**Background**

A company that teaches automation, in its own classrooms and at customers' sites, builds its own training rigs. It needs a mobile mechatronics training transfer station: a wheeled cabinet that carries a two-axis pick-and-place unit with a gripper, for trainees to wire, program and adjust. It will build 50 a year.

**Goals**

- Take a round workpiece, 40 mm across, 25 mm high and up to 0.1 kg, from a receiving place. Tell black from other colours. Put the piece in one of two stores or hand it to the next station.
- Complete one such cycle in 6 s.
- Let trainees reset the unit's angles by hand, at least 25° each way, measure signals, and fit and aim a further sensor.
- Give the operator a 7 inch touch panel and start, reset and stop buttons.
- Cost no more than 6,000 euros to build.

**Constraints**

- The work surface is 700 x 350 mm, 750 mm above the floor, with slots at 25 mm pitch for M5 nuts, as on the company's other stations.
- The next station stands on the trainee's left. It takes the workpiece 177 mm past this station's edge, 377 mm from the operator's end and 87 mm above the work surface.
- The station passes a 900 mm door, is at most 1,400 mm high and 50 kg, and stays upright when tilted 10°.
- Mains is 220 V, 50 Hz, at most 100 W. Mains parts are reached only with a tool.
- Compressed air is at hand, at 4 to 6 bar through a 6 mm hose.
- The stop button cuts all driving power.
- The screen and every control withstand a push of 80 N.
- It is used in dry rooms.

The maker has a general workshop for machining, welding, sheet metal and painting. It buys castings, mouldings, stock sections, printed parts and circuit boards from local suppliers.

The designer's answer:

**What one cycle asks**

The gripper must reach a receiver, two stores and a handover point 177 mm outside the plate. I measure y from the trainee's right-hand edge. The stores are slides at y 47 and 131, the receiver is at 280 and the handover at 527. That needs 480 mm of travel; I give 600 mm between limit switches, from -32 to 568.

The longest leg is 247 mm. At 250 mm/s, with a 1 m/s² ramp and the last 9 mm at 30 mm/s, it takes about 1.5 s. Two legs, four lift strokes of 0.4 s and two grips of 0.1 s make 4.8 s.

**Reaching over the neighbour**

| Choice | Taken | Rejected | Why |
|---|---|---|---|
| Support | one column, beam overhanging both ways | gantry on two posts | the outer post would stand on the next station |
| Travel | toothed belt, geared motor | rodless air cylinder | it stops only at its ends; four places are needed |
| | | ball screw, 5 mm lead | 250 mm/s needs 3,000 rpm |
| Lift | air cylinder | second electric axis | two heights are enough; a motor and driver cost more |
| Work surface | four hollow profiles | solid slab | 0.7 x 0.35 x 0.032 m of aluminium weighs 21 kg |
| Cabinet | bent sheet walls | frame with panels | the walls carry and enclose in one piece |

The column is a 40 x 40 profile, 499 mm long. The beam is a 20 x 40 profile, 684 mm long, set upright. At the handover the carriage stands 164 mm beyond the beam flange's last screw. Three flanges with curved slots, at the column's foot, the crossing and the carriage, turn 65°, 30° and 28° each way.

**Travel: 26 N to move 24 kg**

A 40-tooth pulley of 2 mm pitch moves the belt 80 mm a turn. The motor gives 0.33 N m at 190 rpm: 0.33 / 0.0127 = 26 N and 253 mm/s. Seen through the 27:1 gear, rotor and carriage amount to about 24 kg, so the ramp takes 24 N. That is close, but the driver's current limit allows about 40 N for short peaks.

The guide is a size 9 ball rail. The lift hangs 52 mm in front of the beam, so its weight makes a roll of 0.8 kg x 9.81 x 0.052 = 0.4 N m, and a push against an obstacle up to 51 x 0.052 = 2.7 N m. Seven screws hold the rail. The carriage meets a rubber buffer 7 mm after each limit switch opens. The driver creeps before both switches, and each switch blocks the motor in its own direction.

**Lift at 2 bar, grip at 4 bar**

The cylinder's oval piston equals 18 mm bore and keeps the rod from turning. A regulator under its valve on the island holds its air to 2 bar, and lets it flow back, so that a stop still vents the lift. The piston pushes down with 51 N and, less the 8 mm rod, pulls up with 41 N. Rod, gripper and workpiece weigh under 5 N. The 80 mm stroke ends with the fingertips 1 mm above the receiver's floor, so the cylinder's own end sets the picking height.

The gripper's piston pulls 69 N. Its levers turn that into 69 / 2 x 9 / 12 = 26 N a jaw. With friction of 0.15, two jaws hold 7.8 N; the workpiece weighs 1 N. A fibre sensor in one finger looks at the workpiece's side and tells black from not black.

**Made without tools**

Fifty a year will not repay dies or moulds within the price, so every piece we make, but for the circuit boards, comes from stock, sheet or powder.

| Pieces | Material | Process, and what it asks |
|---|---|---|
| Walls, floor, panels, power box, console, light brackets | steel DC01, 1.5 and 2 mm | laser, brake, powder coat; inner radius one thickness, reliefs at corners, clinch nuts for threads |
| Touch panel bracket, support arm, legs, receiver post, castor doublers | steel S235, 3, 4 and 5 mm | the same |
| Plate, column, beam, slides | aluminium 6063-T6 | stock profile, sawn, drilled or tapped where needed, anodised |
| Flanges, carriage, motor mount, idler fork, fingers, receiver | aluminium 6061-T6 | milled from plate or bar |
| Idler pulley | aluminium 6061-T6 | turned |
| Workpieces | acetal | turned |
| Chain support, fibre guide, controller case | PA12 | powder printing |
| Edge strips, slide rail caps, controller lid | ABS | laser-cut sheet |
| Two terminal boards, motor driver board | FR4 | from a circuit board supplier |

Motor, rail, belt, cylinder, gripper, drag chain, valves, air unit, sensors, PLC and touch panel are bought.

**Leaning on the screen**

The touch panel bracket is weakest beside its cut-out, where two strips 18.5 mm wide and 5 mm thick remain. A push of 80 N at the screen's outer corner acts 122 mm from that section, and one strip takes 87% of it: 80 x 122.5 x 0.867 / 77.1 = 110 MPa, against 235 for S235. The panel's frame reaches beyond its screen, and at its lower corner one strip takes the whole push: 80 x 149.5 / 77.1 = 155 MPa. Sheet of 4 mm would bear 80 x 149.5 / 49.3 = 243 MPa there, just over its yield strength.

**Mains, stop and air**

Inlet, breaker and 24 V supply sit in a closed steel box behind a screwed lid. Only 24 V leaves it, to four fuses. The stop button opens a two-channel relay. That cuts the motor and valves, and a dump valve vents the air. Both working valves are bistable, so a stop starts no stroke. Reset only closes the relay; nothing moves before start is pressed.

**Lines that follow the lift**

A drag chain of 35 links lies on its side and turns through 270° from the column to the lift. It carries four 4 mm tubes, two switch leads and a fibre, tied at both ends. A printed shelf catches its sag. The gripper's tubes hang in loops that the stroke draws out. Most leads on the beam run in two ducts behind it, then down the column.

**Order of assembly and service**

1. Fit castors to the floor, and wire the controller panel outside the cabinet.
2. Fit the panel, walls and cross rails; lay on the plate profiles and screw them from below.
3. Fit console, touch panel and receiver.
4. Stand the column on its flange. Build the beam with rail, motor and belt on the bench and screw it on.
5. Add the lift, ducts and chain, then slides, boards, valves and air unit.
6. Test earth, leaks and stop circuit; set the lift's regulator to 2 bar and lock it; set throttles and switches.

The idler fork slides on the beam to tension the belt. The cabinet's ends stay open for access.

**Check against the brief**

| Target | Verdict |
|---|---|
| Workpiece 0.1 kg | met: 7.8 N of hold at 4 bar against 1 N of weight |
| Black from other colours | to be tested |
| Two stores | within reach; that pieces slide down their 13° slope is to be tested |
| Cycle 6 s | 4.8 s calculated, without valve delays; to be tested with the lift at 2 bar |
| Angles 25° | the flanges allow 28° at the least; that the drag chain follows is to be tested |
| Signals, further sensor | met: four test sockets, a slotted bracket; the digital board's inputs are all taken, so a further switching sensor is wired to the PLC |
| Touch panel and buttons | met: 7 inch panel; start, reset and stop buttons |
| 6,000 euros | not costed, so the parts list must be priced before release; the air lift, stock profiles and tool-free processes serve it |
| Surface 700 x 350 at 750, 25 mm slots | met: drawn to these sizes, for M5 nuts |
| Handover point | met: y 350 + 177 = 527, inside the travel; x 377; height 837 - 750 = 87 mm |
| Door 900 mm | met: 751 mm over motor and idler, carriage at home |
| Height 1,400 mm | met up to 25°: 1,260 mm with the beam level, 1,397 mm with its motor end 25° up; missed at the flange's full 30°, which gives 1,421 mm, so a stop must be added at 25° |
| Mass 50 kg | about 45 kg estimated: 24 of steel sheet, 7 of plate, 14 of all else; to be weighed |
| Tilt 10° | about 12° estimated, less with the castors turned inward; to be tested so, carriage at the handover |
| 220 V, 100 W | met: 2.87 A x 24 V = 69 W, plus 5 W of loss |
| Mains behind a tool | met: four screws hold the box's lid |
| Air 4 to 6 bar | met: parts rated for 6 bar or more, grip sufficient at 4 bar, inlet for a 6 mm hose |
| Stop cuts driving power | met: the relay cuts motor and valves, the dump valve the air |
| 80 N on screen and controls | screen met: 110 MPa in its bracket, and 155 MPa from its frame's lower corner; controls to be tested, as only 16 mm of the console's face is left above and below its opening |
| Dry rooms | met: sheet steel painted, our aluminium anodised |

These weak spots stay open:

- The cabinet is narrow. With the castors turned inward, a sideways push at the top of 441 N x 128 / 1,260 = 45 N tips it. Tall equipment should usually stand a push of a fifth of its weight at the top, here 441 / 5 = 88 N: missed. It must get outriggers; they take floor beside the next station, at least 1,260 / 5 - 175 = 77 mm from the plate's edge, and some of the last 5 kg. Still to be worked out are their hold on the 2 mm floor, their way past the turning castors and how their feet lift for rolling; the company must say whether the next station leaves them this room. The model below has no outriggers, and this holds up its release.
- Two signal cables loop some 50 mm over the edge beside the next station, so the two cannot be butted together there. The company must say whether it can leave that gap; if not, the cables must be rerouted.
- The travel has no brake. After a stop the carriage may coast, the vented lift may sink, and the gripper no longer holds its piece. A risk assessment must settle whether a brake, a rod lock and a spring-closed gripper are needed.
- Nothing guards the lift. At 6 bar it would push with 153 N, so its regulator holds its air alone to 2 bar, while gripper and pilot valves keep the full pressure; this leaves 254 x 0.2 = 51 N on a trapped hand, and with the weight of rod, gripper and workpiece up to 51 + 5 = 56 N. The same assessment must settle whether the lift needs a guard. The stroke's time at 2 bar is to be tested.

design.py (build123d, millimetres) builds the pieces and their assembly, and ends with product, the parts list, where each made piece names the folder of its shop programs. Its other words: bodies: what moves as one, the first standing still; joins: how the copies of a body hold; joints: a tree, each at 0 in the pose drawn; flexible: thin and springy; stops: copies that meet at the end of a range; loops: pins that close a linkage; couples: gears, screws, belts and cables; cables: drawn only; order: each copy with the way it comes from, and how far; show: about six seconds of the product at work; along: threaded on before the wire is fixed; limp: a chain's hinge; in_place: wound, tied or threaded where it sits; yearly: how many are made in a year; spec: the ratings, loads, sizes and flows of such a product; drives: what moves each axis; tools: tool points with their payload. Part 1 of 6:

FILE: design.py
"""Mechatronics training transfer station: a two-axis pick-and-place module on a slotted plate and a mobile cabinet."""

import math

from build123d import *


X, Y, Z = Vector(1, 0, 0), Vector(0, 1, 0), Vector(0, 0, 1)
CUT = Mode.SUBTRACT

# Screws and sheet
PITCH = {2.5: 0.45, 3: 0.5, 4: 0.7, 5: 0.8, 6: 1.0, 10: 1.5, 12: 0.75}
CLEAR = {3: 3.4, 4: 4.5, 5: 5.5, 6: 6.6, 10: 11}
SINK_3, SINK_4 = 6, 7.5  # counterbores for cap screws
SUNK_HEAD = 2.24  # ISO 10642 head, in diameters
CLINCH_HOLE = 6.4  # M5 self-clinching nut
THIN, SHEET, THICK, STOUT = 1.5, 2, 3, 4  # the inner bend radius is one thickness
RELIEF, LEAD_IN = 1, 0.5

LENGTH, WIDTH, TOP, PLATE_T = 700, 350, 750, 32
UNDER = TOP - PLATE_T
SLOT_PITCH, PROFILE_W, STRIP_T = 25, 175, 2
PLATE_WALL = 2.5
UNDER_SLOTS = (37.5, 137.5)
PLATE_SLOT = [(4.1, 0), (4.1, 2.1), (8.25, 2.1), (8.25, 5.5), (4.5, 9.5)]  # half width and depth of slot 8, for hammer nuts
COLUMN_SLOT = [(4.1, 0), (4.1, 2.1), (10.5, 2.1), (10.5, 7), (5, 12.5)]  # slot 8
BEAM_SLOT = [(3.1, 0), (3.1, 1.6), (5.5, 1.6), (5.5, 3.8), (2.8, 6.5)]  # slot 6

# Cabinet
CASTOR_H, CASTOR_D, CASTOR_TRAIL, CASTOR_STEM = 70, 50, 22, 25
CASTORS = [(x, y) for x in (65, LENGTH - 65) for y in (25, WIDTH - 25)]
DOUBLER_L, DOUBLER_W, DOUBLER_SHIFT = 110, 68, 14  # a plate on the floor over each castor
DOUBLER_HOLES = [(x, y) for x in (-45, 45) for y in (-12, 40)]  # about the stem; one takes the side wall's screw
WALL_IN, FLANGE, FLANGE_HOLE = 3, 25, 13
WALL_LOW = CASTOR_H - THIN
INSIDE = WALL_IN + THIN
HAND_X, HAND_Z, HAND_L, HAND_H, TRIM_W = 85, 654, 124, 50, 9
TRIM_BITE = 3
WALL_HOLES, WALL_HOLE_D = [*[(428, 666 - 78 * k) for k in range(3)], (648, 367)], 3.2  # spare rivet holes
FLOOR_EDGE, FLOOR_LIP, FLOOR_END_Z = 4, 30, 88
FLOOR_SCREWS_X, SILL_L = (110, 350, 590), 510  # the wall's bottom flange ends between the castors
PLATE_SCREWS_X = [k * PROFILE_W + x for k in range(4) for x in UNDER_SLOTS]
PLATE_SCREW_SLOT = 8.5  # slots in the walls' top flanges take up the scatter of the four profiles' widths
CROSS_Z, CROSS_H, CROSS_SCREW_Z = 690, 24, 703
PANEL_X, PANEL_W, PANEL_LIP = 150, 290, 25
PANEL_LOW = CASTOR_H + SHEET
PANEL_SCREWS = [(UNDER_SLOTS[1], WIDTH / 2 + y) for y in (-105, 105)]
PLC_Y, PLC_Z, PLC_W, PLC_H, PLC_D = 197, 350, 175, 147, 129
PLC_SCREWS = [(y, z) for y in (-96, 96) for z in (-50, 50)]
BOX_Z, BOX_W, BOX_H, BOX_D, BOX_LIP, BOX_SEAM = 178, 210, 136, 70, 22, 0.5
BOX_SCREWS = [(y, s * (BOX_H / 2 + 13)) for y in (-80, 80) for s in (-1, 1)]
HATCH_Y, HATCH, BOX_LID = -18, (142, 96), (154, 126)  # the box is wired through this opening
BOX_LID_SCREWS = [(HATCH_Y + y, z) for y in (-50, 50) for z in (-56, 56)]
BOX_RAIL_L, BOX_RAIL_Y, BOX_RAIL_HOLES = 150, -22, (-60, 60)
CONTROL_RAIL_AT, CONTROL_RAIL_L, CONTROL_RAIL_HOLES = (82, 495), 75, (-25, 25)  # the 24 V rail above the PLC
# Units on these rails: place, width, height, depth, depth at the terminals, and terminals in a row
SUPPLY, BREAKER, RELAY = (-35, 70, 90, 62, 40, 2), (22, 36, 90, 75, 40, 2), (-21, 22.5, 99, 120, 85, 3)
FUSE_W = 8.2
*FUSES, ZERO_VOLT = [(RELAY[0] + RELAY[1] / 2 + (k + 0.5) * FUSE_W, FUSE_W, 72, 62, 40, 1) for k in range(5)]
DEVICE_NOSE, DEVICE_EDGE = 45, 9  # DIN 43880 front, and the terminals' distance from the ends
INLET_Y = 76  # IEC 60320 C14 inlet
GROMMET_AT, GROMMET_D, FEED_D = (-53, BOX_RAIL_Y + SUPPLY[0] - SUPPLY[1] / 4), 12, 5  # straight above the supply's 24 V terminals
EARTH_AT, BOX_EARTH_AT, LOCK_T = (32, -40), (92, -48), 0.6
TRUNK_D, TRUNKS_Y, P_CLIP_Z, P_CLIP_EYE = 9, (255, 225), 560, 12.5  # the two cables to the PLC and their P-clips

# Console and touch panel
CONSOLE_X, CONSOLE_TOP, CONSOLE_H, CONSOLE_TILT, CONSOLE_LIP = -27, 692, 136, 7, 24
CHEEK_Y, CHEEK_SCREWS_Z = 22, (568, 624, 680)
CONSOLE_W = WIDTH - 2 * (CHEEK_Y + SHEET)
CONSOLE_SCREWS = [(-12, -14), (12 - CONSOLE_H, -14)]
SOCKETS, SOCKET_HOLE, SOCKET_NUT_ROOM = [(133, -y) for y in (34, 58, 82, 110)], 12.2, 18  # 4 mm safety sockets
MODULE_ROWS, MODULE_EDGE = (-8, 8 - CONSOLE_H), 8  # the screws of the plates on the console's face
BLANK_SCREWS_X, STRIP_SCREW_X, SOCKET_STRIP_X = (-38, 114), 138, (123, 149)
BUTTON_HOLE, BUTTON_NOTCH = 22.3, (3.2, 24.1)  # IEC 60947-5-1
STOP_AT, START_AT, RESET_AT = (-122, -42), (-80, -42), (-80, -92)
HMI_Y, HMI_TILT, HMI_FRONT, HMI_CUT = 119, 30, (158, 214), (141, 197)
HMI_PLUG_AT = (-72, -59, -41)
DESK_W, DESK_T, DESK_TOP, DESK_LOW, DESK_FLAT, DESK_SLOPE, DESK_MID = 234, 5, 788, 712, 16, 172, 87
DESK_SCREWS_Y = (-90, 0, 90)

# Column
COLUMN_X, COLUMN_Y, COLUMN, HEIGHT, CAP_T = 475, 275, 40, 1260, 3
COLUMN_PORT, COLUMN_BORE = 15.25, 6.8
FOOT_D, FOOT_T, FOOT_SLOT_R, FOOT_SLOT_SWEEP = 100, 8, 37.5, 130
COLUMN_L = HEIGHT - CAP_T - TOP - FOOT_T
CROSS_D, CROSS_T, CROSS_SLOT_R, CROSS_SLOT_SWEEP, WING_L, WING_H = 110, 6, 44, 60, 196, 58
WING_SCREWS = (-88, -72, 72, 88)
BELT_GROOVE = (8, 4)
KEEPER_L, KEEPER_W, KEEPER_HOLE = 22, 16, 12

# Beam and travel drive
BEAM_W, BEAM_H, BEAM_L, BEAM_Y, BEAM_Z = 20, 40, 684, 268, 1120
BEAM_X = COLUMN_X - COLUMN / 2 - CROSS_T - BEAM_W / 2
BEAM_FACE, BEAM_TOP, BEAM_ROW = BEAM_X - BEAM_W / 2, BEAM_Z + BEAM_H / 2, 10
BEAM_ROOM = (5.5, 6)  # half width and half height of the middle chamber
TRAVEL, CARRIAGE_Y = 600, 333
OVERRUN = 7  # at each end of the travel, from where the limit switch opens to the buffer
RAIL_L, RAIL_W, RAIL_H, RAIL_PITCH, RAIL_HOLES, RAIL_SINK = 680, 9, 6.5, 20, 34, 3.5  # miniature rail, size 9
RAIL_SCREWS = [(k - (RAIL_HOLES - 1) / 2) * RAIL_PITCH for k in (0, 5, 11, 18, 22, 28, 33)]
BLOCK_L, BLOCK_W, BLOCK_H, BLOCK_GAP = 40, 20, 10, 2
BLOCK_HOLES = [(a, b) for a in (-8, 8) for b in (-7.5, 7.5)]
STOP_L, STOP_H, STOP_T, STOP_OFFSET = 10, 18, 9, -4
PAD_D, PAD_L, PAD_STUD, PAD_DROP = 8, 8, 6, 8  # a rubber buffer level with the carriage's tail
BELT_PITCH, BELT_W, BELT_BACK, BELT_LAND, BELT_TOOTH, TEETH = 2, 6, 0.4, 0.25, 0.75, 40  # GT2
PULLEY_R = TEETH * BELT_PITCH / (2 * math.pi)
PULLEY_FLANGE, PULLEY_FACE, PULLEY_HUB = 28, 7, 7
BELT_X, BELT_Z, MOTOR_Y, IDLER_Y = 438, 1133.5, -89, 625
MOUNT_T, MOUNT_W, MOUNT_TAIL, MOUNT_SCREWS, MOUNT_BLEND = 5, 36, 58, (29, 46), 5
TONGUE_W, TONGUE_H, TONGUES = 6, 1.4, ((18, 23), (52, MOUNT_TAIL))  # keys that slide in the beam's 6.2 top slot, as extruded, and keep each pulley in line
LEAD_EYE, LEAD_EYE_D, LEAD_EYE_BORE, LEAD_LUG_W = (28, 25), 9, 7, 14  # an eye with a grommet behind the motor, which keeps its leads 11 off the belt
MOTOR_D, GEARHEAD_D, GEARHEAD_L, MOTOR_L, ENCODER_L = 36, 32, 26, 63, 13
MOTOR_PILOT, MOTOR_PCD, SHAFT_D, SHAFT_FLAT, SHAFT_L = 16, 26, 6, 5.5, 23
BEARING_BORE, BEARING_D, BEARING_W, SHIM_T = 5, 11, 5, 1
AXLE_D = BEARING_BORE - 0.01  # g6: it slides through fork and inner rings
IDLER_H = 2 * BEARING_W + SHIM_T
IDLER_BORE, IDLER_EDGE, IDLER_SEAT = 9.8, 0.3, BEARING_D - 0.01  # the seat is N7
IDLER_D = 23.5  # the belt's teeth ride on it
FORK_PLAY, FORK_LOW, FORK_BACK, FORK_WALL, FORK_NOSE, FORK_ROOT, FORK_SLOT = 0.2, 6, 15, 3, 8, 2.6, 4
FORK_GAP = IDLER_H + 2 * SHIM_T + FORK_PLAY
AXLE_SCREW = Vector(BEAM_X - BELT_X - BEAM_W / 2, 0, -FORK_GAP - FORK_LOW / 2)

# Carriage and lift
CARRIAGE_L, CARRIAGE_H, CARRIAGE_T = 68, 26, 29
CARRIAGE_BACK = BEAM_FACE - BLOCK_H
CARRIAGE_SINK, CARRIAGE_THREAD = 6.5, 9
EAR_W, EAR_LOW, EAR_HEEL, EAR_TOP, EAR_FRONT, EAR_THREAD = 32, 10.5, 17, 28.5, 7, 8
EAR_JAW, EAR_SEAT = 6, 7.2  # the jaw keeps the belt in the clamp plate's teeth
CLAMP_T, CLAMP_TEETH, CLAMP_TOOTH, CLAMP_SCREWS = 2, 15, (0.8, 0.65), [(y, 24) for y in (-10, 10)]
MAGNET_Z, MAGNET, MAGNET_SLOT = -22, (6, 10), 6.2  # level with the switches under the beam, with its axis along the travel
EAR_ROUND, EAR_BLEND = 3.5, 4.5
DISC_D, DISC_T, DISC_SLOT_R, DISC_SLOT_SWEEP, PIVOT_D, PIVOT_L = 84, 5, 29, 56, 5, 32
DISC_BACK = CARRIAGE_BACK - CARRIAGE_T
LIFT_SCREWS = [(a, b) for a in (-17.5, 17.5) for b in (-24, 24)]
STROKE, LIFT_W, LIFT_T, LIFT_LOW, LIFT_L, LIFT_CAPS = 80, 44, 16, 1044, 136, (14, 12)
OVAL, ROD_D, ROD_THREAD = (28, 9.8), 8, 14  # the oval has the area of an 18 piston
LIFT_X = DISC_BACK - DISC_T - LIFT_T / 2
LIFT_TOP = LIFT_LOW + LIFT_L
LIFT_PORTS, LIFT_TOP_HOLES = (7, LIFT_L - 6), (-15, 15)
GUIDE_AT, GUIDE_LOW = (-2.5, -10), -32

# Gripper
ADAPTER_H, ADAPTER_POST, ADAPTER_L, ADAPTER_T, ADAPTER_HOLE = 26, 14, 30, 4, 11
ADAPTER_THREAD = 13
ADAPTER_SIGHT = (2.5, 16)  # the rod's end is seen through this hole
GRIP_Z, GRIP_H, GRIP_W, GRIP_T, GUIDE_L, GUIDE_T, GUIDE_H = 972, 40, 30, 24, 38, 20, 12
GRIP_BORE, GRIP_STROKE, LEVER_Y, LEVER_Z, LEVER_ARM, LEVER_PIN = 16, 1.9, 9, 6, 12, 3
GRIP_PORTS = [(3, 29), (-7.5, 8)]
JAW_TAB, JAW_W, JAW_LOW, JAW_HOLES, JAW_OPEN = (5, 10), 8, -28, (-16.5, -23.5), 2
FINGER_W, FINGER_TOP, FINGER_STEP, FINGER_TIP, FINGER_EYE, FINGER_LEAD = 24, -12.5, -29, -54, -40, 1
FINGER_SIDE = [(4, FINGER_TOP), (17, FINGER_TOP), (25, -31), (25, -45), (23, FINGER_TIP), (16, FINGER_TIP), (16, FINGER_STEP), (4, FINGER_STEP)]
PIECE_D, PIECE_H, PIECE_CUP, PIECE_EDGE = 40, 25, (30, 4), 0.8

# Drag chain
LINK, CHAIN_W, CHAIN_T, CHAIN_Z, CHAIN_PIN, CHAIN_BASE = 25, 42, 18, 1231, 6, 2
CHAIN_SCREWS, CHAIN_END, CHAIN_REACH = (-10, 10), 29, 29
CHAIN_COMB = (4, 8, 7)  # notches for cable ties in the end brackets: width, pitch and depth
COMB_AT = CHAIN_REACH + CHAIN_END - CHAIN_COMB[2] / 2
TUBE_D, LEAD_D, FIBRE_D, TIE_T, TIE_W = 4, 2.5, 2.2, 1, 2.5
CHAIN_LEADS, CHAIN_TUBES = (-12.8, (LEAD_D, LEAD_D, FIBRE_D)), (-3.2, (TUBE_D,) * 4)  # the two tied packs in the chain: lower edge and diameters
BIGHT_R, BIGHT_DEPTHS = 17, (60, 48)  # of the gripper's tubes, under their fittings
CHAIN_START = Vector(COLUMN_X + CHAIN_REACH, COLUMN_Y - COLUMN / 2 - CHAIN_T / 2, CHAIN_Z)
CHAIN_FINISH = Vector(LIFT_X + LIFT_T / 2 - CHAIN_T / 2, CARRIAGE_Y + CHAIN_REACH, CHAIN_Z)
CHAIN_BENDS = [0] * 4 + [1] + [11] * 15 + [8] + [0] * 5 + [5] + [16] * 5 + [2]  # degrees at each pin, from the column on
MAST_H = 72
SUPPORT_X, SUPPORT_Y, SUPPORT_R, SUPPORT_RUN, SUPPORT_SWEEP, SUPPORT_SHELF = 605, 376, 142, 46, 62, 50
SUPPORT_RAKE = 26
SUPPORT_LOW, SUPPORT_H, SUPPORT_WALL, SUPPORT_ROUND = 1082, 126, 2.5, 14
ARM_L, ARM_H, ARM_Z, ARM_HOLES, ARM_REACH = 110, 30, 1098, (-7, 7), 101
ARM_Y = SUPPORT_Y - SUPPORT_R + SUPPORT_WALL

# Ducts and rails
DUCT, DUCT_WALL, DUCT_PITCH, DUCT_GAP, DUCT_X, DUCT_HOLES = 40, 1.5, 16, 7, (25, 225), (-155, 155)
DUCT_TIE_HOLE = (2.5, 4.5)  # diameter and height of the row of holes under the column ducts' slots
RISER_W, RISER_PITCH, RISER_GAP, RISER_LOW, RISER_L, RISER_HOLE = 25, 10, 4.5, 775, (433, 477), 170
DUCT_SLOT, BEAM_DUCT_SLOT = (7.5, 32.5), (3, 12.5)  # where the slots begin and end, above the base
BEAM_DUCT_W, BEAM_DUCT_H, BEAM_DUCT_L, BEAM_DUCT_GAP, BEAM_DUCT_HOLE = 15, 18, 208, 230, 85  # two ducts on the beam's back, one each side of the flange
LOOM_Y, LOOM_SWING, LOOM_SADDLES_X, LOOM_GATE = 325, 14, (350, 425), (149, 173)  # the loom's line, its swing behind the motor controller, and its way into the duct
# The loom's layers from below: the room that a lead takes, and the leads from the near side
LOOM = [(4, ("light", "flow", "dump", "valves")), (2.5, ("lift down", "lift up", "slide 1", "slide 2", "receiver", "handover")),
        (3.5, ("motor", "encoder", "home")), (2.5, ("jaw fibre", "near limit", "far limit", "receiver fibre"))]
DIN_W, DIN_H, DIN_T, DIN_BASE = 35, 7.5, 1, 27  # EN 60715 TS35
BOARD_X, BOARD_Y, BOARD_RAIL_L, BOARD_RAIL_Y, BOARD_RAIL_HOLES = 125, (125, 222), 185, 174, (-75, 75)
STUB_L, STUB_HOLES = 50, (-SLOT_PITCH / 2, SLOT_PITCH / 2)

# Terminal boards and motor controller
PCB_T, PCB, CARRIER, PCB_Z = 1.6, (71, 66), (75, 70, 28), 22
TERMINALS_X, TERMINAL_Y, TERMINAL_PITCH, POLES = (-29.5, -18, 6.5, 18, 29.5), -17, 3.5, 8
SOCKET_Y, SOCKET_H, JUMPERS = 22, 10, [(-29.5, 4), (29.5, 4)]
CASE_X, CASE_Y, CASE_D, CASE_L, CASE_H, CASE_WALL, CASE_BOSS = 268, 282, 26, 94, 60, 2, 4
CASE_SCREWS = [(y, z) for y in (-42, 42) for z in (-25, 25)]
CASE_SLOT, CASE_FEET, CASE_FOOT_W, CASE_LIFT, CASE_LUG_T = 300, (-25, 25), 14, 7.5, 4
CASE_PILOT, CASE_SEAM = 1.7, 17
DRIVER_PCB, DRIVER_HOLES = (88, 42), [(x, y) for x in (-39.5, 27) for y in (-16.5, 16.5)]
DRIVER_TERMINAL_X, DRIVER_PITCH, DRIVER_HEADER, DRIVER_PLUG_L = 38, 2.54, 40, 14
DRIVER_NETS = ("+24V", "GND", "M1", "M2", "+24V", "LIMIT_BACK", "+24V", "LIMIT_FORTH", "BACK", "FORTH", "SLOW", "LIFT_UP", "TRACK_A", "TRACK_B")  # the plug's poles from below

# Things on the plate
LEG_W, LEG_H, LEG_TOE, LEG_SCREW, LEG_HOLES = 30, 98, 13, 15, (20, 36, 52, 68, 84)
RECEIVER_SLOT, RECEIVER_Y, RECEIVER_BACK = 375, 280, 27  # the post is screwed down under the lift's axis
PICK_CLEAR = 1  # under the fingertips, with the piston on its rod cap
RECEIVER_Z = GRIP_Z + FINGER_TIP - STROKE - PICK_CLEAR
POST_H = RECEIVER_Z - TOP + 4
RECEIVER_SCREWS_Z = (-18, -6)
RECEIVER_T, RECEIVER_NOSE, RECEIVER_LIPS, RECEIVER_HEEL = 24, 25, (5, 9), 14
RECEIVER_GAP, RECEIVER_NEST, RECEIVER_FLOOR, RECEIVER_THREAD = FINGER_W + 4, PIECE_D + 1, 18, 8
RECEIVER_LEAD = 3  # the lips catch a workpiece that comes 4 aside
RECEIVER_SIDE_HOLE = (8, -6)  # a spare M4 for a sensor's holder
SLIDE_X, SLIDE_Y, SLIDE_TILT, SLIDE_ENDS, BED_W, BED_T, BED_SKIN = 475, (47, 131), 13, (-130, 120), 56, 10, 2.5
SIDE_T, SIDE_H, SIDE_SCREWS, SIDE_CAP_T, SLIDE_STOP_H = 6, 25, (-80, 80), 3, 40
SIDE_PLATE, SIDE_PLATE_DROP = (12, 17), 2.5
BED_HOLE = BED_W / 2 - BED_T / 2
SIDE_UPPER = (-(LEG_HOLES[3] - LEG_HOLES[2]) * math.sin(math.radians(SLIDE_TILT)), (LEG_HOLES[3] - LEG_HOLES[2]) * math.cos(math.radians(SLIDE_TILT)))
ANGLE_AT, ANGLE_W, ANGLE_H, ANGLE_FOOT, ANGLE_SCREW, ANGLE_EYE = (325, 255), 42, 64, 24, 13, 40
AMPLIFIER_AT = (325, 27)
TIES = [(75, 52), (175, 38), (325, 90), *[(x, LOOM_Y) for x in LOOM_SADDLES_X]]
SADDLE_ARM, SADDLE_D, SADDLE_H, SADDLE_TUNNEL = (24, 9, 5), 15, 9, (5, 1.6)
VALVES_AT, VALVE_LUGS = (615, 302), [(-40, -54), (10, -54)]
VALVE_SOCKET = (23, 20)
FLOW_AT, FLOW_SIZE, FLOW_LUG, FLOW_PORT_Z = (690, 222), (17, 44, 22), (-15, 0), 12
DUMP_AT, DUMP_SIZE, DUMP_LUGS, DUMP_OUT_Z, DUMP_KNOB_Y = (684, 305), (28, 50, 36), [(-9, y) for y in (-32, 32)], 28, -8  # behind the valve island
LIGHT_SPIGOT = (30, 5)
LIGHT_AT, LIGHT_D, LIGHT_FOOT, LIGHT_BASE, LIGHT_TIER, LIGHT_CAP, LIGHT_RIBS = (650, 168), 36, 66, 132, 35, 11, 24
AIR_AT, AIR_SPAN, AIR_SCREWS_Z = (645, 87, 856), 25, (-8, 10)
BASE_X, BASE_W, BASE_LOW, BASE_HIGH, BASE_POST = (616, 692), 86, 18, 38, 664
BASE_SCREWS_X, STAND_SCREWS = (625, 650), [(683, 14), (683, 29)]
STAND_X, STAND_LOW, STAND_KNEE, STAND_SHOULDER, STAND_TOP, STAND_TAB, STAND_EYE = 670, 5, 50, 92, 150, 30, 138


# ---------------------------------------------------------------- features

def seat(at, up=Z, x=None):
    """A place whose z axis points along up."""
    return Location(Plane(origin=at, x_dir=x, z_dir=up))


def block(xs, ys, zs, mode=Mode.ADD):
    with Locations((sum(xs) / 2, sum(ys) / 2, sum(zs) / 2)):
        Box(abs(xs[1] - xs[0]), abs(ys[1] - ys[0]), abs(zs[1] - zs[0]), mode=mode)


def both(size):
    return -size / 2, size / 2


def rod(at, way, d, length, mode=Mode.ADD):
    with Locations(seat(at, way)):
        Cylinder(d / 2, length, align=(Align.CENTER, Align.CENTER, Align.MIN), mode=mode)


def drill(points, way, d, depth):
    with Locations(*[seat(p, way) for p in points]):
        Cylinder(d / 2, depth, align=(Align.CENTER, Align.CENTER, Align.MIN), mode=CUT)


def tap(points, way, m, depth):
    """Blind tapped holes, drilled three pitches deeper than the thread."""
    drill(points, way, m, depth)
    drill(points, way, m - PITCH[m], depth + 3 * PITCH[m])


def countersink(points, way, m, depth):
    drill(points, way, CLEAR[m], depth)
    r = SUNK_HEAD * m / 2
    with Locations(*[seat(p, way) for p in points]):
        Cone(r, m / 2, r - m / 2, align=(Align.CENTER, Align.CENTER, Align.MIN), mode=CUT)


def lead_in(points, way, d, size=LEAD_IN):
    with Locations(*[seat(p, way) for p in points]):
        Cone(d / 2 + size, d / 2, size, align=(Align.CENTER, Align.CENTER, Align.MIN), mode=CUT)


def screw_heads(points, out, d):
    """The sunk, slotted heads of a bought unit's own screws"""
    with Locations(*[seat(p, out) for p in points]):
        Cylinder(d / 2 + 0.3, 2.4, mode=CUT)
        with Locations((0, 0, -0.75)):
            Cylinder(d / 2, 0.9)
        Box(d, d / 6, 1.6, mode=CUT)


def outline(points, r=0):
    with BuildSketch() as sketch:
        with BuildLine():
            Polyline(points, close=True)
        make_face()
        if r:
            fillet(sketch.vertices(), r)
    return sketch.sketch


def rounded(w, h, r, at=(0, 0)):
    with BuildSketch() as sketch:
        with Locations(at):
            RectangleRounded(w, h, r)
    return sketch.sketch


def oval(length, width, turn=0, at=(0, 0)):
    with BuildSketch() as sketch:
        with Locations(at):
            SlotOverall(length, width, rotation=turn)
    return sketch.sketch


def curved_slots(r, sweep, width, middles):
    with BuildSketch() as sketch:
        for middle in middles:
            SlotArc(Edge.make_circle(r, start_angle=middle - sweep / 2, end_angle=middle + sweep / 2), width)
    return sketch.sketch


def bent(points, t):
    """Section of a bent strip: one face runs through the points, the metal lies to their left."""
    path = [Vector(*p) for p in points]
    ways = [(b - a).normalized() for a, b in zip(path, path[1:])]
    left = [Vector(-w.Y, w.X) for w in ways]
    other = [path[0] + left[0] * t, *(p + (a + b) * (t / (1 + a.dot(b))) for p, a, b in zip(path[1:], left, left[1:])), path[-1] + left[-1] * t]
    with BuildSketch() as sketch:
        with BuildLine():
            Polyline(path + other[::-1], close=True)
        make_face()
        for k in range(1, len(path) - 1):
            outer, inner = (path[k], other[k]) if ways[k - 1].cross(ways[k]).Z > 0 else (other[k], path[k])
            fillet(sketch.vertices().sort_by_distance(outer)[0], 2 * t)
            fillet(sketch.vertices().sort_by_distance(inner)[0], t)
    return sketch.sketch


def along_x(sketch, xs, mode=Mode.ADD):
    """Extrudes a sketch drawn in y and z."""
    extrude(Plane.YZ.offset(xs[0]) * sketch, amount=xs[1] - xs[0], dir=X, mode=mode)


def along_y(sketch, ys, mode=Mode.ADD):
    """Extrudes a sketch drawn in x and z."""
    extrude(Plane.XZ.offset(-ys[0]) * sketch, amount=ys[1] - ys[0], dir=Y, mode=mode)


def along_z(sketch, zs, mode=Mode.ADD):
    extrude(Plane.XY.offset(zs[0]) * sketch, amount=zs[1] - zs[0], dir=Z, mode=mode)


def t_slot(half):
    """A T-slot that opens upward at the origin."""
    return outline([(w, -d) for w, d in half] + [(-w, -d) for w, d in half[::-1]])


def din_foot(ys):
    """A bought unit's hook and sprung latch on a TS35 rail, which lies along y on z = 0; both are drawn as hooks"""
    for s in (-1, 1):
        edge = DIN_W / 2
        along_y(outline([(s * x, z) for x, z in [(edge + 0.1, DIN_H), (edge + 0.1, DIN_H - 1.1), (edge - 0.5, DIN_H - 1.1), (edge + 0.6, 3.5), (edge + 1.7, 3.5), (edge + 1.7, DIN_H)]]), ys)


# ---------------------------------------------------------------- cabinet

def make_side_wall():
    half, notch = LENGTH / 2 - WALL_IN, 2 * THIN + RELIEF
    with BuildPart() as wall:
        along_z(bent([(-half, FLANGE), (-half, 0), (half, 0), (half, FLANGE)], THIN), (WALL_LOW + notch, UNDER - notch))
        along_x(bent([(FLANGE, UNDER), (0, UNDER), (0, WALL_LOW), (FLANGE, WALL_LOW)], THIN), (notch - half, half - notch))
        for s in (-1, 1):
            along_y(oval(HAND_L + 2 * TRIM_BITE, HAND_H + 2 * TRIM_BITE, at=(s * (LENGTH / 2 - HAND_X), HAND_Z)), (0, THIN), CUT)
            block((s * SILL_L / 2, s * half), (0, FLANGE), (WALL_LOW, WALL_LOW + notch), CUT)
            drill([(s * half, FLANGE_HOLE, z) for z in (FLOOR_END_Z, CROSS_SCREW_Z)], -s * X, CLEAR[5], THIN)
            drill([(s * half, FLANGE_HOLE, z) for z in CHEEK_SCREWS_Z], -s * X, CLINCH_HOLE, THIN)
        drill([(x - LENGTH / 2, FLANGE_HOLE, WALL_LOW) for x in FLOOR_SCREWS_X], Z, CLEAR[5], THIN)
        for x in PLATE_SCREWS_X:
            along_z(oval(PLATE_SCREW_SLOT, CLEAR[5], at=(x - LENGTH / 2, FLANGE_HOLE)), (UNDER - THIN, UNDER), CUT)
        drill([(x - LENGTH / 2, 0, z) for x, z in WALL_HOLES], Y, WALL_HOLE_D, THIN)
    return wall.part


DOUBLERS = [Pos(x, y, PANEL_LOW) * Rot(0, 0, 180 * (y > WIDTH / 2)) for x, y in CASTORS]
DOUBLER_SCREWS = [tuple(round(v) for v in (at * Pos(*p)).position)[:2] for at in DOUBLERS for p in DOUBLER_HOLES]


def make_floor():
    with BuildPart() as floor:
        along_y(bent([(INSIDE, FLOOR_LIP), (INSIDE, 0), (LENGTH - INSIDE, 0), (LENGTH - INSIDE, FLOOR_LIP)], SHEET), (FLOOR_EDGE, WIDTH - FLOOR_EDGE))
        drill([(*p, 0) for p in CASTORS], Z, CLEAR[10], SHEET)
        drill([(*p, 0) for p in PANEL_SCREWS + DOUBLER_SCREWS], Z, CLEAR[5], SHEET)
        for y in (FLANGE_HOLE, WIDTH - FLANGE_HOLE):
            drill([(FLOOR_SCREWS_X[1], y, 0)], Z, CLINCH_HOLE, SHEET)
            drill([(x, y, FLOOR_END_Z - CASTOR_H) for x in (INSIDE, LENGTH - INSIDE - SHEET)], X, CLINCH_HOLE, SHEET)
    return floor.part


def make_castor_doubler():
    """It carries the castor's stem to the floor's end lip and to the side wall."""
    with BuildPart() as doubler:
        along_z(rounded(DOUBLER_L, DOUBLER_W, 5, (0, DOUBLER_SHIFT)), (0, STOUT))
        drill([(0, 0, 0)], Z, CLEAR[10], STOUT)
        drill([(*p, 0) for p in DOUBLER_HOLES], Z, CLINCH_HOLE, STOUT)
    return doubler.part


def make_cross_rail():
    with BuildPart() as rail:
        along_y(bent([(0, CROSS_H), (0, 0), (CROSS_H, 0)], SHEET), both(WIDTH - 2 * FLOOR_EDGE))
        drill([(0, y, CROSS_SCREW_Z - CROSS_Z) for y in both(WIDTH - 2 * FLANGE_HOLE)], X, CLINCH_HOLE, SHEET)
    return rail.part


def make_controller_panel():
    half, notch = PANEL_W / 2, 2 * SHEET + RELIEF
    with BuildPart() as panel:
        along_z(bent([(-PANEL_LIP, -half), (SHEET, -half), (SHEET, half), (-PANEL_LIP, half)], SHEET), (PANEL_LOW + notch, UNDER - notch))
        along_y(bent([(-PANEL_LIP, PANEL_LOW), (SHEET, PANEL_LOW), (SHEET, UNDER), (-PANEL_LIP, UNDER)], SHEET), (notch - half, half - notch))
        drill([(x - PANEL_X, y - WIDTH / 2, UNDER) for x, y in PANEL_SCREWS], -Z, CLEAR[5], SHEET)
        drill([(x - PANEL_X, y - WIDTH / 2, PANEL_LOW) for x, y in PANEL_SCREWS], Z, CLINCH_HOLE, SHEET)
        drill([(0, y - WIDTH / 2, z) for y, z in PANEL_NUTS], X, CLINCH_HOLE, SHEET)
    return panel.part


PLC_NUTS = [(PLC_Y + y, PLC_Z + z) for y, z in PLC_SCREWS]
BOX_NUTS = [(WIDTH / 2 + y, BOX_Z + z) for y, z in BOX_SCREWS]
DIN_RAILS_AT = [(WIDTH / 2 + BOX_RAIL_Y, BOX_Z), CONTROL_RAIL_AT]
DIN_RAIL_NUTS = [(y + hole, z) for (y, z), holes in zip(DIN_RAILS_AT, (BOX_RAIL_HOLES, CONTROL_RAIL_HOLES)) for hole in holes]
EARTH_NUT = (WIDTH / 2 + EARTH_AT[0], BOX_Z + EARTH_AT[1])
P_CLIP_NUTS = [(y - P_CLIP_EYE, P_CLIP_Z) for y in TRUNKS_Y]
PANEL_NUTS = PLC_NUTS + BOX_NUTS + DIN_RAIL_NUTS + P_CLIP_NUTS + [EARTH_NUT]


def make_power_box():
    """It closes the mains parts in. Top and bottom lap over the sides, and only a grommet's hole breaks the top; the supply's 5 W of loss leave through the steel."""
    w, h = BOX_W / 2, BOX_H / 2
    fold = BOX_H - 8 * THIN
    with BuildPart() as box:
        along_y(bent([(-THIN, h + BOX_LIP), (-THIN, h), (-BOX_D, h), (-BOX_D, -h), (-THIN, -h), (-THIN, -h - BOX_LIP)], THIN), both(BOX_W))
        for s in (-1, 1):
            block((-BOX_D, THIN - BOX_D), (s * (w - 2 * THIN), s * w), both(fold + 2 * THIN), CUT)
        along_z(bent([(-0.5, w), (-BOX_D, w), (-BOX_D, -w), (-0.5, -w)], THIN), both(fold))
        for s in (-1, 1):
            block((3 * THIN - BOX_D, -0.5), (s * (w - THIN), s * w), both(BOX_H - 2 * (THIN + BOX_SEAM)))
        drill([(-THIN, y, z) for y, z in BOX_SCREWS], X, CLEAR[5], THIN)
        along_x(rounded(MAINS_CUT_W, MAINS_CUT_H, 1, (INLET_Y, 0)), (-BOX_D, THIN - BOX_D), CUT)
        along_x(rounded(*HATCH, 4, (HATCH_Y, 0)), (-BOX_D, THIN - BOX_D), CUT)
        drill([(*GROMMET_AT, h)], -Z, GROMMET_D, THIN)
        drill([(-BOX_D, *p) for p in [BOX_EARTH_AT, *BOX_LID_SCREWS]], X, CLINCH_HOLE, THIN)
    return box.part


def make_box_lid():
    """The breaker's front stands through it. Toothed washers under its screws earth it."""
    xs = (-BOX_D - THIN, -BOX_D)
    with BuildPart() as lid:
        along_x(rounded(*BOX_LID, 4, (HATCH_Y, 0)), xs)
        along_x(rounded(BREAKER[1] + 2 * BOX_SEAM, DEVICE_NOSE + 2 * BOX_SEAM, BOX_SEAM, (BOX_RAIL_Y + BREAKER[0], 0)), xs, CUT)
        drill([(xs[0], *p) for p in BOX_LID_SCREWS], X, CLEAR[5], THIN)
    return lid.part


CONSOLE = seat((CONSOLE_X, WIDTH / 2, CONSOLE_TOP), (-X).rotate(Axis.Y, CONSOLE_TILT), -Y)
MODULE_SCREWS = [(x, y) for x in (*BLANK_SCREWS_X, STRIP_SCREW_X) for y in MODULE_ROWS]
BLANK_L, BLANK_AT = BLANK_SCREWS_X[1] - BLANK_SCREWS_X[0], (sum(BLANK_SCREWS_X) / 2, -CONSOLE_H / 2)


def make_console_front():
    w = CONSOLE_W / 2
    with BuildPart() as front:
        along_y(bent([(w, -CONSOLE_LIP), (w, 0), (-w, 0), (-w, -CONSOLE_LIP)], SHEET), (-CONSOLE_H, 0))
        drill([(x, y, z) for x in (-w, w - SHEET) for y, z in CONSOLE_SCREWS], X, CLINCH_HOLE, SHEET)
        drill([(*p, 0) for p in SOCKETS], -Z, SOCKET_NUT_ROOM, SHEET)
        drill([(*p, 0) for p in MODULE_SCREWS], -Z, CLINCH_HOLE, SHEET)
        along_z(rounded(BLANK_L - MODULE_EDGE, CONSOLE_H - 4 * MODULE_EDGE, 4, BLANK_AT), (-SHEET, 0), CUT)
        drill([(*p, 0) for p in (STOP_AT, START_AT, RESET_AT)], -Z, BUTTON_HOLE, SHEET)
        for x, y in (START_AT, RESET_AT):
            block([x + u for u in both(BUTTON_NOTCH[0])], (y, y + BUTTON_NOTCH[1] - BUTTON_HOLE / 2), (-SHEET, 0), CUT)
    return front.part


def make_console_blank():
    """It covers the place of a further control module."""
    with BuildPart() as blank:
        along_z(rounded(BLANK_L + 2 * MODULE_EDGE, CONSOLE_H, 2, BLANK_AT), (0, THIN))
        drill([(x, y, 0) for x in BLANK_SCREWS_X for y in MODULE_ROWS], Z, CLEAR[5], THIN)
    return blank.part


def make_socket_strip():
    with BuildPart() as strip:
        along_z(rounded(SOCKET_STRIP_X[1] - SOCKET_STRIP_X[0], CONSOLE_H, 2, (sum(SOCKET_STRIP_X) / 2, -CONSOLE_H / 2)), (0, THIN))
        drill([(*p, 0) for p in SOCKETS], Z, SOCKET_HOLE, THIN)
        drill([(STRIP_SCREW_X, y, 0) for y in MODULE_ROWS], Z, CLEAR[5], THIN)
    return strip.part


def make_near_cheek():
    low = (CONSOLE * Pos(0, -CONSOLE_H)).position
    with BuildSketch() as side:
        Polygon((WALL_IN, CONSOLE_TOP), (CONSOLE_X, CONSOLE_TOP), (low.X, low.Z), (WALL_IN, low.Z), align=None)
        fillet(side.vertices().sort_by(Axis.X)[:2], 4)
    with BuildPart() as cheek:
        along_z(bent([(WALL_IN, SHEET), (WALL_IN, CHEEK_Y + SHEET), (low.X, CHEEK_Y + SHEET)], SHEET), (low.Z, CONSOLE_TOP))
        along_y(side.sketch, (0, FLANGE), Mode.INTERSECT)
        drill([(WALL_IN, FLANGE_HOLE, z) for z in CHEEK_SCREWS_Z], -X, CLEAR[5], SHEET)
        drill([(CONSOLE * Pos(CONSOLE_W / 2, y, z)).position for y, z in CONSOLE_SCREWS], -Y, CLEAR[5], SHEET)
    return cheek.part


def make_far_cheek():
    with BuildPart() as cheek:
        add(mirror(make_near_cheek(), about=Plane.XZ, mode=Mode.PRIVATE))
    return cheek.part


DESK = Pos(-DESK_FLAT, 0, DESK_TOP) * Rot(0, -HMI_TILT, 0) * Pos(-DESK_MID, 0, 0)


def make_touch_panel_bracket():
    tip = (DESK * Pos(DESK_MID - DESK_SLOPE, 0, 0)).position
    with BuildPart() as bracket:
        along_y(bent([(0, DESK_LOW), (0, DESK_TOP), (-DESK_FLAT, DESK_TOP), (tip.X, tip.Z)], DESK_T), both(DESK_W))
        fillet(bracket.edges().filter_by(lambda e: abs(e.length - DESK_T) < 0.01 and e.center().X < tip.X + DESK_T), 6)
        extrude(Plane(DESK) * rounded(*HMI_CUT, 1), amount=-DESK_T, mode=CUT)
        drill([(0, y, TOP - PLATE_T / 2) for y in DESK_SCREWS_Y], -X, CLEAR[5], DESK_T)
    return bracket.part


def plate_section(end):
    """Slots above and below, and a chamber under each land. Two half slots meet at each seam."""
    w, roof = SLOT_PITCH / 2 - PLATE_WALL / 2, PLATE_T - PLATE_SLOT[-1][1] - PLATE_WALL
    with BuildSketch() as section:
        Rectangle(PROFILE_W, PLATE_T, align=Align.MIN)
        with Locations(*[(x, PLATE_T) for x in range(SLOT_PITCH if end else 0, PROFILE_W + 1, SLOT_PITCH)]):
            add(t_slot(PLATE_SLOT), mode=CUT)
        with Locations(*[(x, 0) for x in UNDER_SLOTS]):
            add(t_slot(PLATE_SLOT), rotation=180, mode=CUT)
        if end:
            with Locations((0, PLATE_T / 2)):
                add(t_slot(PLATE_SLOT), rotation=90, mode=CUT)
        for k in range(PROFILE_W // SLOT_PITCH):
            x = (k + 0.5) * SLOT_PITCH
            low = PLATE_T - roof if x in UNDER_SLOTS else PLATE_WALL
            left, right = max(x - w, PLATE_WALL), min(x + w, PROFILE_W - PLATE_WALL)
            if end and k == 0:
                add(outline([(x - 0.5, low), (right, low), (right, roof), (x - 0.5, roof)]), mode=CUT)
            else:
                add(outline([(left, low), (right, low), (right, roof), (x + 7, roof), (x, roof + 7), (x - 7, roof), (left, roof)]), mode=CUT)
    return section.sketch


def make_plate_end_profile():
    with BuildPart() as profile:
        along_y(plate_section(True), both(WIDTH - 2 * STRIP_T))
    return profile.part


def make_plate_middle_profile():
    with BuildPart() as profile:
        along_y(plate_section(False), both(WIDTH - 2 * STRIP_T))
    return profile.part


def make_edge_strip():
    with BuildPart() as strip:
        with BuildSketch():
            Rectangle(LENGTH, PLATE_T, align=Align.MIN)
            with Locations(*[(x, PLATE_T) for x in range(SLOT_PITCH, LENGTH, SLOT_PITCH)]):
                add(t_slot(PLATE_SLOT), mode=CUT)
            for x, turn in ((0, 90), (LENGTH, -90)):
                with Locations((x, PLATE_T / 2)):
                    add(t_slot(PLATE_SLOT), rotation=turn, mode=CUT)
        extrude(amount=STRIP_T)
    return strip.part


# ---------------------------------------------------------------- column and beam

PORTS = [(a * COLUMN_PORT, b * COLUMN_PORT) for a in (-1, 1) for b in (-1, 1)]
PORT_THREAD = 12


def column_section():
    with BuildSketch() as section:
        RectangleRounded(COLUMN, COLUMN, 2)
        with PolarLocations(COLUMN / 2, 4):
            add(t_slot(COLUMN_SLOT), rotation=-90, mode=CUT)
        Circle(COLUMN_BORE / 2, mode=CUT)
        with Locations(*PORTS):
            Circle((5 - PITCH[5]) / 2, mode=CUT)
    return section.sketch


def make_column():
    with BuildPart() as column:
        along_z(column_section(), (0, COLUMN_L))
        drill([(*p, 0) for p in PORTS], Z, 5, PORT_THREAD)
    return column.part


def make_foot_flange():
    with BuildPart() as flange:
        rod((0, 0, 0), Z, FOOT_D, FOOT_T)
        along_z(curved_slots(FOOT_SLOT_R, FOOT_SLOT_SWEEP, CLEAR[5], (90, 270)), (0, FOOT_T), CUT)
        countersink([(*p, 0) for p in PORTS], Z, 5, FOOT_T)
    return flange.part


def flange_plan():
    with BuildSketch() as plan:
        Circle(CROSS_D / 2)
        RectangleRounded(WING_L, WING_H, 8)
        fillet(plan.vertices().filter_by(lambda v: abs(Vector(v).length - CROSS_D / 2) < 0.01 and abs(v.Y) > 1), 12)
    return plan.sketch


def make_beam_flange():
    """Lies with x along the beam and y upward; the beam seats on top."""
    with BuildPart() as flange:
        along_z(flange_plan(), (0, CROSS_T))
        along_z(curved_slots(CROSS_SLOT_R, CROSS_SLOT_SWEEP, CLEAR[5], (90, 270)), (0, CROSS_T), CUT)
        block(both(WING_L), [BELT_Z - BEAM_Z + y for y in both(BELT_GROOVE[0])], (CROSS_T - BELT_GROOVE[1], CROSS_T), CUT)
        drill([(x, -BEAM_ROW, 0) for x in WING_SCREWS], Z, CLEAR[4], CROSS_T)
    return flange.part


def keeper_plan():
    return rounded(KEEPER_W, KEEPER_L, 4, (0, KEEPER_L / 2))


def make_flange_stop():
    with BuildPart() as stop:
        along_z(keeper_plan(), (0, CROSS_T))
        drill([(0, KEEPER_HOLE, 0)], Z, CLEAR[5], CROSS_T)
    return stop.part


def beam_section():
    w, h = BEAM_ROOM
    with BuildSketch() as section:
        RectangleRounded(BEAM_W, BEAM_H, 1.5)
        for s in (-1, 1):
            with Locations((s * BEAM_W / 2, -BEAM_ROW), (s * BEAM_W / 2, BEAM_ROW)):
                add(t_slot(BEAM_SLOT), rotation=-90 * s, mode=CUT)
            with Locations((0, s * BEAM_H / 2)):
                add(t_slot(BEAM_SLOT), rotation=90 - 90 * s, mode=CUT)
            with Locations((0, s * BEAM_ROW)):
                Circle(2.1, mode=CUT)
        add(outline([(-2, -h), (2, -h), (w, -2.5), (w, 2.5), (2, h), (-2, h), (-w, 2.5), (-w, -2.5)]), mode=CUT)
    return section.sketch


def make_beam():
    with BuildPart() as beam:
        along_y(beam_section(), both(BEAM_L))
        drill([(-BEAM_W / 2, y, 0) for y in RAIL_SCREWS], X, 3, BEAM_W / 2)
    return beam.part


def stop_plan():
    return rounded(STOP_L, STOP_H, 1, (0, STOP_OFFSET))


PAD_HOLE = (STOP_L / 2, -PAD_DROP, STOP_T / 2)


def make_end_stop():
    """It lies close under the rail, which keeps it from turning; the buffer screws into either side."""
    with BuildPart() as stop:
        along_z(stop_plan(), (0, STOP_T))
        drill([(0, 0, STOP_T)], -Z, CLEAR[4], STOP_T)
        drill([(0, 0, STOP_T)], -Z, SINK_4, STOP_T / 2)
        drill([PAD_HOLE], -X, 3, STOP_L)
    return stop.part


MOTOR_HOLES = [(X * MOTOR_PCD / 2).rotate(Axis.Z, a) for a in (45, 135, 225, 315)]


def mount_plan():
    eye = Vector(*LEAD_EYE)
    with BuildSketch() as plan:
        Circle(MOUNT_W / 2)
        add(rounded(BEAM_W, MOUNT_TAIL, 3, (BEAM_X - BELT_X, MOUNT_TAIL / 2)))
        add(oval(eye.length + LEAD_LUG_W, LEAD_LUG_W, math.degrees(math.atan2(eye.Y, eye.X)), eye / 2))
        fillet(plan.vertices().filter_by(lambda v: MOUNT_W / 2 - 0.1 < Vector(v).length < eye.length / 1.5), MOUNT_BLEND)
    return plan.sketch


def tongues(way):
    """They stand in the beam's top slot, before and behind the nuts."""
    for ys in TONGUES:
        block([BEAM_X - BELT_X + x for x in both(TONGUE_W)], [way * y for y in ys], (-TONGUE_H, 0))


def make_motor_mount():
    with BuildPart() as mount:
        along_z(mount_plan(), (0, MOUNT_T))
        tongues(1)
        drill([(0, 0, 0)], Z, MOTOR_PILOT, MOUNT_T)
        lead_in([(0, 0, MOUNT_T)], -Z, MOTOR_PILOT)
        countersink(MOTOR_HOLES, Z, 3, MOUNT_T)
        drill([(BEAM_X - BELT_X, y, 0) for y in MOUNT_SCREWS], Z, CLEAR[4], MOUNT_T)
        drill([(*LEAD_EYE, 0)], Z, LEAD_EYE_D, MOUNT_T)
        lead_in([(*LEAD_EYE, 0)], Z, LEAD_EYE_D)
        lead_in([(*LEAD_EYE, MOUNT_T)], -Z, LEAD_EYE_D)
    return mount.part


def fork_gap():
    return rounded(FORK_BACK + 2 * FORK_NOSE, FORK_GAP, FORK_ROOT, (FORK_BACK / 2 - FORK_NOSE, -FORK_GAP / 2))


def fork_side(under=0):
    low, back = -FORK_GAP - FORK_LOW, FORK_BACK + FORK_WALL
    with BuildSketch() as side:
        add(outline([(-MOUNT_TAIL, under), (-FORK_NOSE, under), (-FORK_NOSE, low), (back, low), (back, MOUNT_T), (-MOUNT_TAIL, MOUNT_T)]))
        fillet(side.vertices().group_by(Axis.X)[-1], 2)
    return side.sketch


def make_idler_fork():
    """Its slotted tail slides on the beam to tension the belt, and its tongues keep it in line."""
    x = BEAM_X - BELT_X
    with BuildPart() as fork:
        along_x(fork_side(), [x + u for u in both(BEAM_W)])
        along_x(fork_gap(), [x + u for u in both(BEAM_W)], CUT)
        tongues(-1)
        drill([(0, 0, MOUNT_T)], -Z, BEARING_BORE, MOUNT_T + FORK_GAP + FORK_LOW)
        lead_in([(0, 0, -FORK_GAP - FORK_LOW)], Z, BEARING_BORE)
        drill([AXLE_SCREW], X, 3, -AXLE_SCREW.X)
        for y in MOUNT_SCREWS:
            along_z(oval(CLEAR[4] + FORK_SLOT, CLEAR[4], 90, (x, -y)), (0, MOUNT_T), CUT)
    return fork.part


def make_idler_pulley():
    bore, tread, rim, face, end = IDLER_SEAT / 2, IDLER_D / 2, PULLEY_FLANGE / 2, PULLEY_FACE / 2, IDLER_H / 2
    with BuildPart() as pulley:
        with BuildSketch(Plane.XZ):
            with BuildLine():
                Polyline((IDLER_BORE / 2, 0), (IDLER_BORE / 2, SHIM_T / 2), (bore, SHIM_T / 2), (bore, end - IDLER_EDGE), (bore + IDLER_EDGE, end), (rim - IDLER_EDGE, end),
                         (rim, end - IDLER_EDGE), (rim, face), (tread, face), (tread, 0), close=True)
            make_face()
            mirror(about=Plane.XZ)
        revolve(axis=Axis.Z)
    return pulley.part


# ---------------------------------------------------------------- carriage, lift and fingers

def ear(low, side=1):
    """The ear above the carriage, or with side -1 the tail below it."""
    with BuildSketch() as plan:
        with Locations((0, side * (low + EAR_TOP) / 2)):
            Rectangle(EAR_W, EAR_TOP - low)
        fillet(plan.vertices().group_by(Axis.Y)[-1 if side > 0 else 0], EAR_ROUND)
    return plan.sketch

def carriage_plan():
    with BuildSketch() as plan:
        SlotOverall(CARRIAGE_L, CARRIAGE_H)
        add([ear(EAR_LOW, side) for side in (-1, 1)])
        fillet(plan.vertices().filter_by(lambda v: abs(abs(v.X) - EAR_W / 2) < 0.01 and abs(v.Y) < EAR_HEEL), EAR_BLEND)
    return plan.sketch


def magnet_pocket():
    return oval(MAGNET[1] + MAGNET_SLOT, MAGNET_SLOT, at=(0, MAGNET_Z))


def make_carriage():
    """The origin lies on the rail block's face; the ear reaches over the block to the belt, and the tail under it to the switches and buffers."""
    with BuildPart() as carriage:
        along_x(oval(CARRIAGE_L, CARRIAGE_H), (-CARRIAGE_T, -EAR_FRONT))
        along_x(carriage_plan(), (-EAR_FRONT, 0))
        along_x(ear(EAR_LOW), (0, EAR_JAW))
        along_x(ear(EAR_HEEL), (EAR_JAW, EAR_SEAT))
        along_x(ear(EAR_LOW, -1), (0, EAR_SEAT))
        drill([(-CARRIAGE_T, y, z) for y, z in BLOCK_HOLES], X, CLEAR[3], CARRIAGE_T)
        drill([(-CARRIAGE_T, y, z) for y, z in BLOCK_HOLES], X, SINK_3, CARRIAGE_SINK)
        tap([(EAR_SEAT, *p) for p in CLAMP_SCREWS], -X, 3, EAR_THREAD)
        tap([(-CARRIAGE_T, s * DISC_SLOT_R, 0) for s in (-1, 1)], X, 4, CARRIAGE_THREAD)
        drill([(-CARRIAGE_T, 0, 0)], X, PIVOT_D, CARRIAGE_T)
        lead_in([(-CARRIAGE_T, 0, 0)], X, PIVOT_D)
        along_x(magnet_pocket(), (EAR_SEAT - MAGNET[0], EAR_SEAT), CUT)
    return carriage.part


def clamp_plan():
    return rounded(EAR_W, EAR_TOP - EAR_LOW, 1, (0, (EAR_TOP + EAR_LOW) / 2))


def make_belt_clamp():
    """It lies on the carriage's ear, and takes seven teeth of each end of the belt."""
    w, h = CLAMP_TOOTH
    with BuildPart() as clamp:
        along_x(clamp_plan(), (EAR_SEAT, EAR_SEAT + CLAMP_T))
        with Locations((EAR_SEAT - h / 2, 0, EAR_LOW + BELT_W / 2)), GridLocations(0, BELT_PITCH, 1, CLAMP_TEETH):
            Box(h, w, BELT_W)
        countersink([(EAR_SEAT + CLAMP_T, *p) for p in CLAMP_SCREWS], -X, 3, CLAMP_T)
    return clamp.part


def make_lift_flange():
    """Lies with x along the beam and y upward; the cylinder seats on top."""
    with BuildPart() as flange:
        rod((0, 0, 0), Z, DISC_D, DISC_T)
        along_z(curved_slots(DISC_SLOT_R, DISC_SLOT_SWEEP, CLEAR[4], (0, 180)), (0, DISC_T), CUT)
        drill([(0, 0, 0)], Z, PIVOT_D + 0.1, DISC_T)
        lead_in([(0, 0, 0)], Z, PIVOT_D + 0.1)
        countersink([(*p, 0) for p in LIFT_SCREWS], Z, 4, DISC_T)
    return flange.part


def make_chain_bracket():
    with BuildPart() as bracket:
        along_y(bent([(-LIFT_T / 2, 0), (LIFT_T / 2 + SHEET, 0), (LIFT_T / 2 + SHEET, MAST_H)], SHEET), both(LIFT_W))
        drill([(-2, y, 0) for y in LIFT_TOP_HOLES], Z, CLEAR[4], SHEET)
        drill([(LIFT_T / 2, 0, CHAIN_Z - LIFT_TOP + z) for z in CHAIN_SCREWS], X, CLINCH_HOLE, SHEET)
    return bracket.part


def make_fibre_guide():
    """A sleeve that leads the jaw's fibre past the rod; its screw is at the origin."""
    with BuildPart() as guide:
        block((-6, 6), (-2, 0), (-12, 6))
        block((-6, 1), (GUIDE_AT[1], 0), (-12, -6))
        rod((*GUIDE_AT, -6), -Z, 13, 3)
        with Locations((*GUIDE_AT, GUIDE_LOW)):
            Cone(4, 6, -9 - GUIDE_LOW, align=(Align.CENTER, Align.CENTER, Align.MIN))
        drill([(*GUIDE_AT, GUIDE_LOW)], Z, 5, -GUIDE_LOW)
        drill([(0, 0, 0)], -Y, CLEAR[4], 2)
    return guide.part


def adapter_plans():
    return rounded(ADAPTER_POST, ADAPTER_POST, 3), rounded(ADAPTER_POST + 2, ADAPTER_L, 3)


def make_gripper_adapter():
    post, foot = adapter_plans()
    with BuildPart() as adapter:
        along_z(foot, (0, ADAPTER_T))
        along_z(post, (ADAPTER_T, ADAPTER_H))
        drill([(0, s * ADAPTER_HOLE, 0) for s in (-1, 1)], Z, CLEAR[3], ADAPTER_T)
        tap([(0, 0, ADAPTER_H)], -Z, 6, ADAPTER_THREAD)
        drill([(-ADAPTER_POST / 2, 0, ADAPTER_SIGHT[1])], X, ADAPTER_SIGHT[0], ADAPTER_POST / 2)
    return adapter.part


FINGER_SLOT, FINGER_SEAT, FINGER_HEAD = JAW_W + 0.1, JAW_TAB[1] - JAW_OPEN, 15
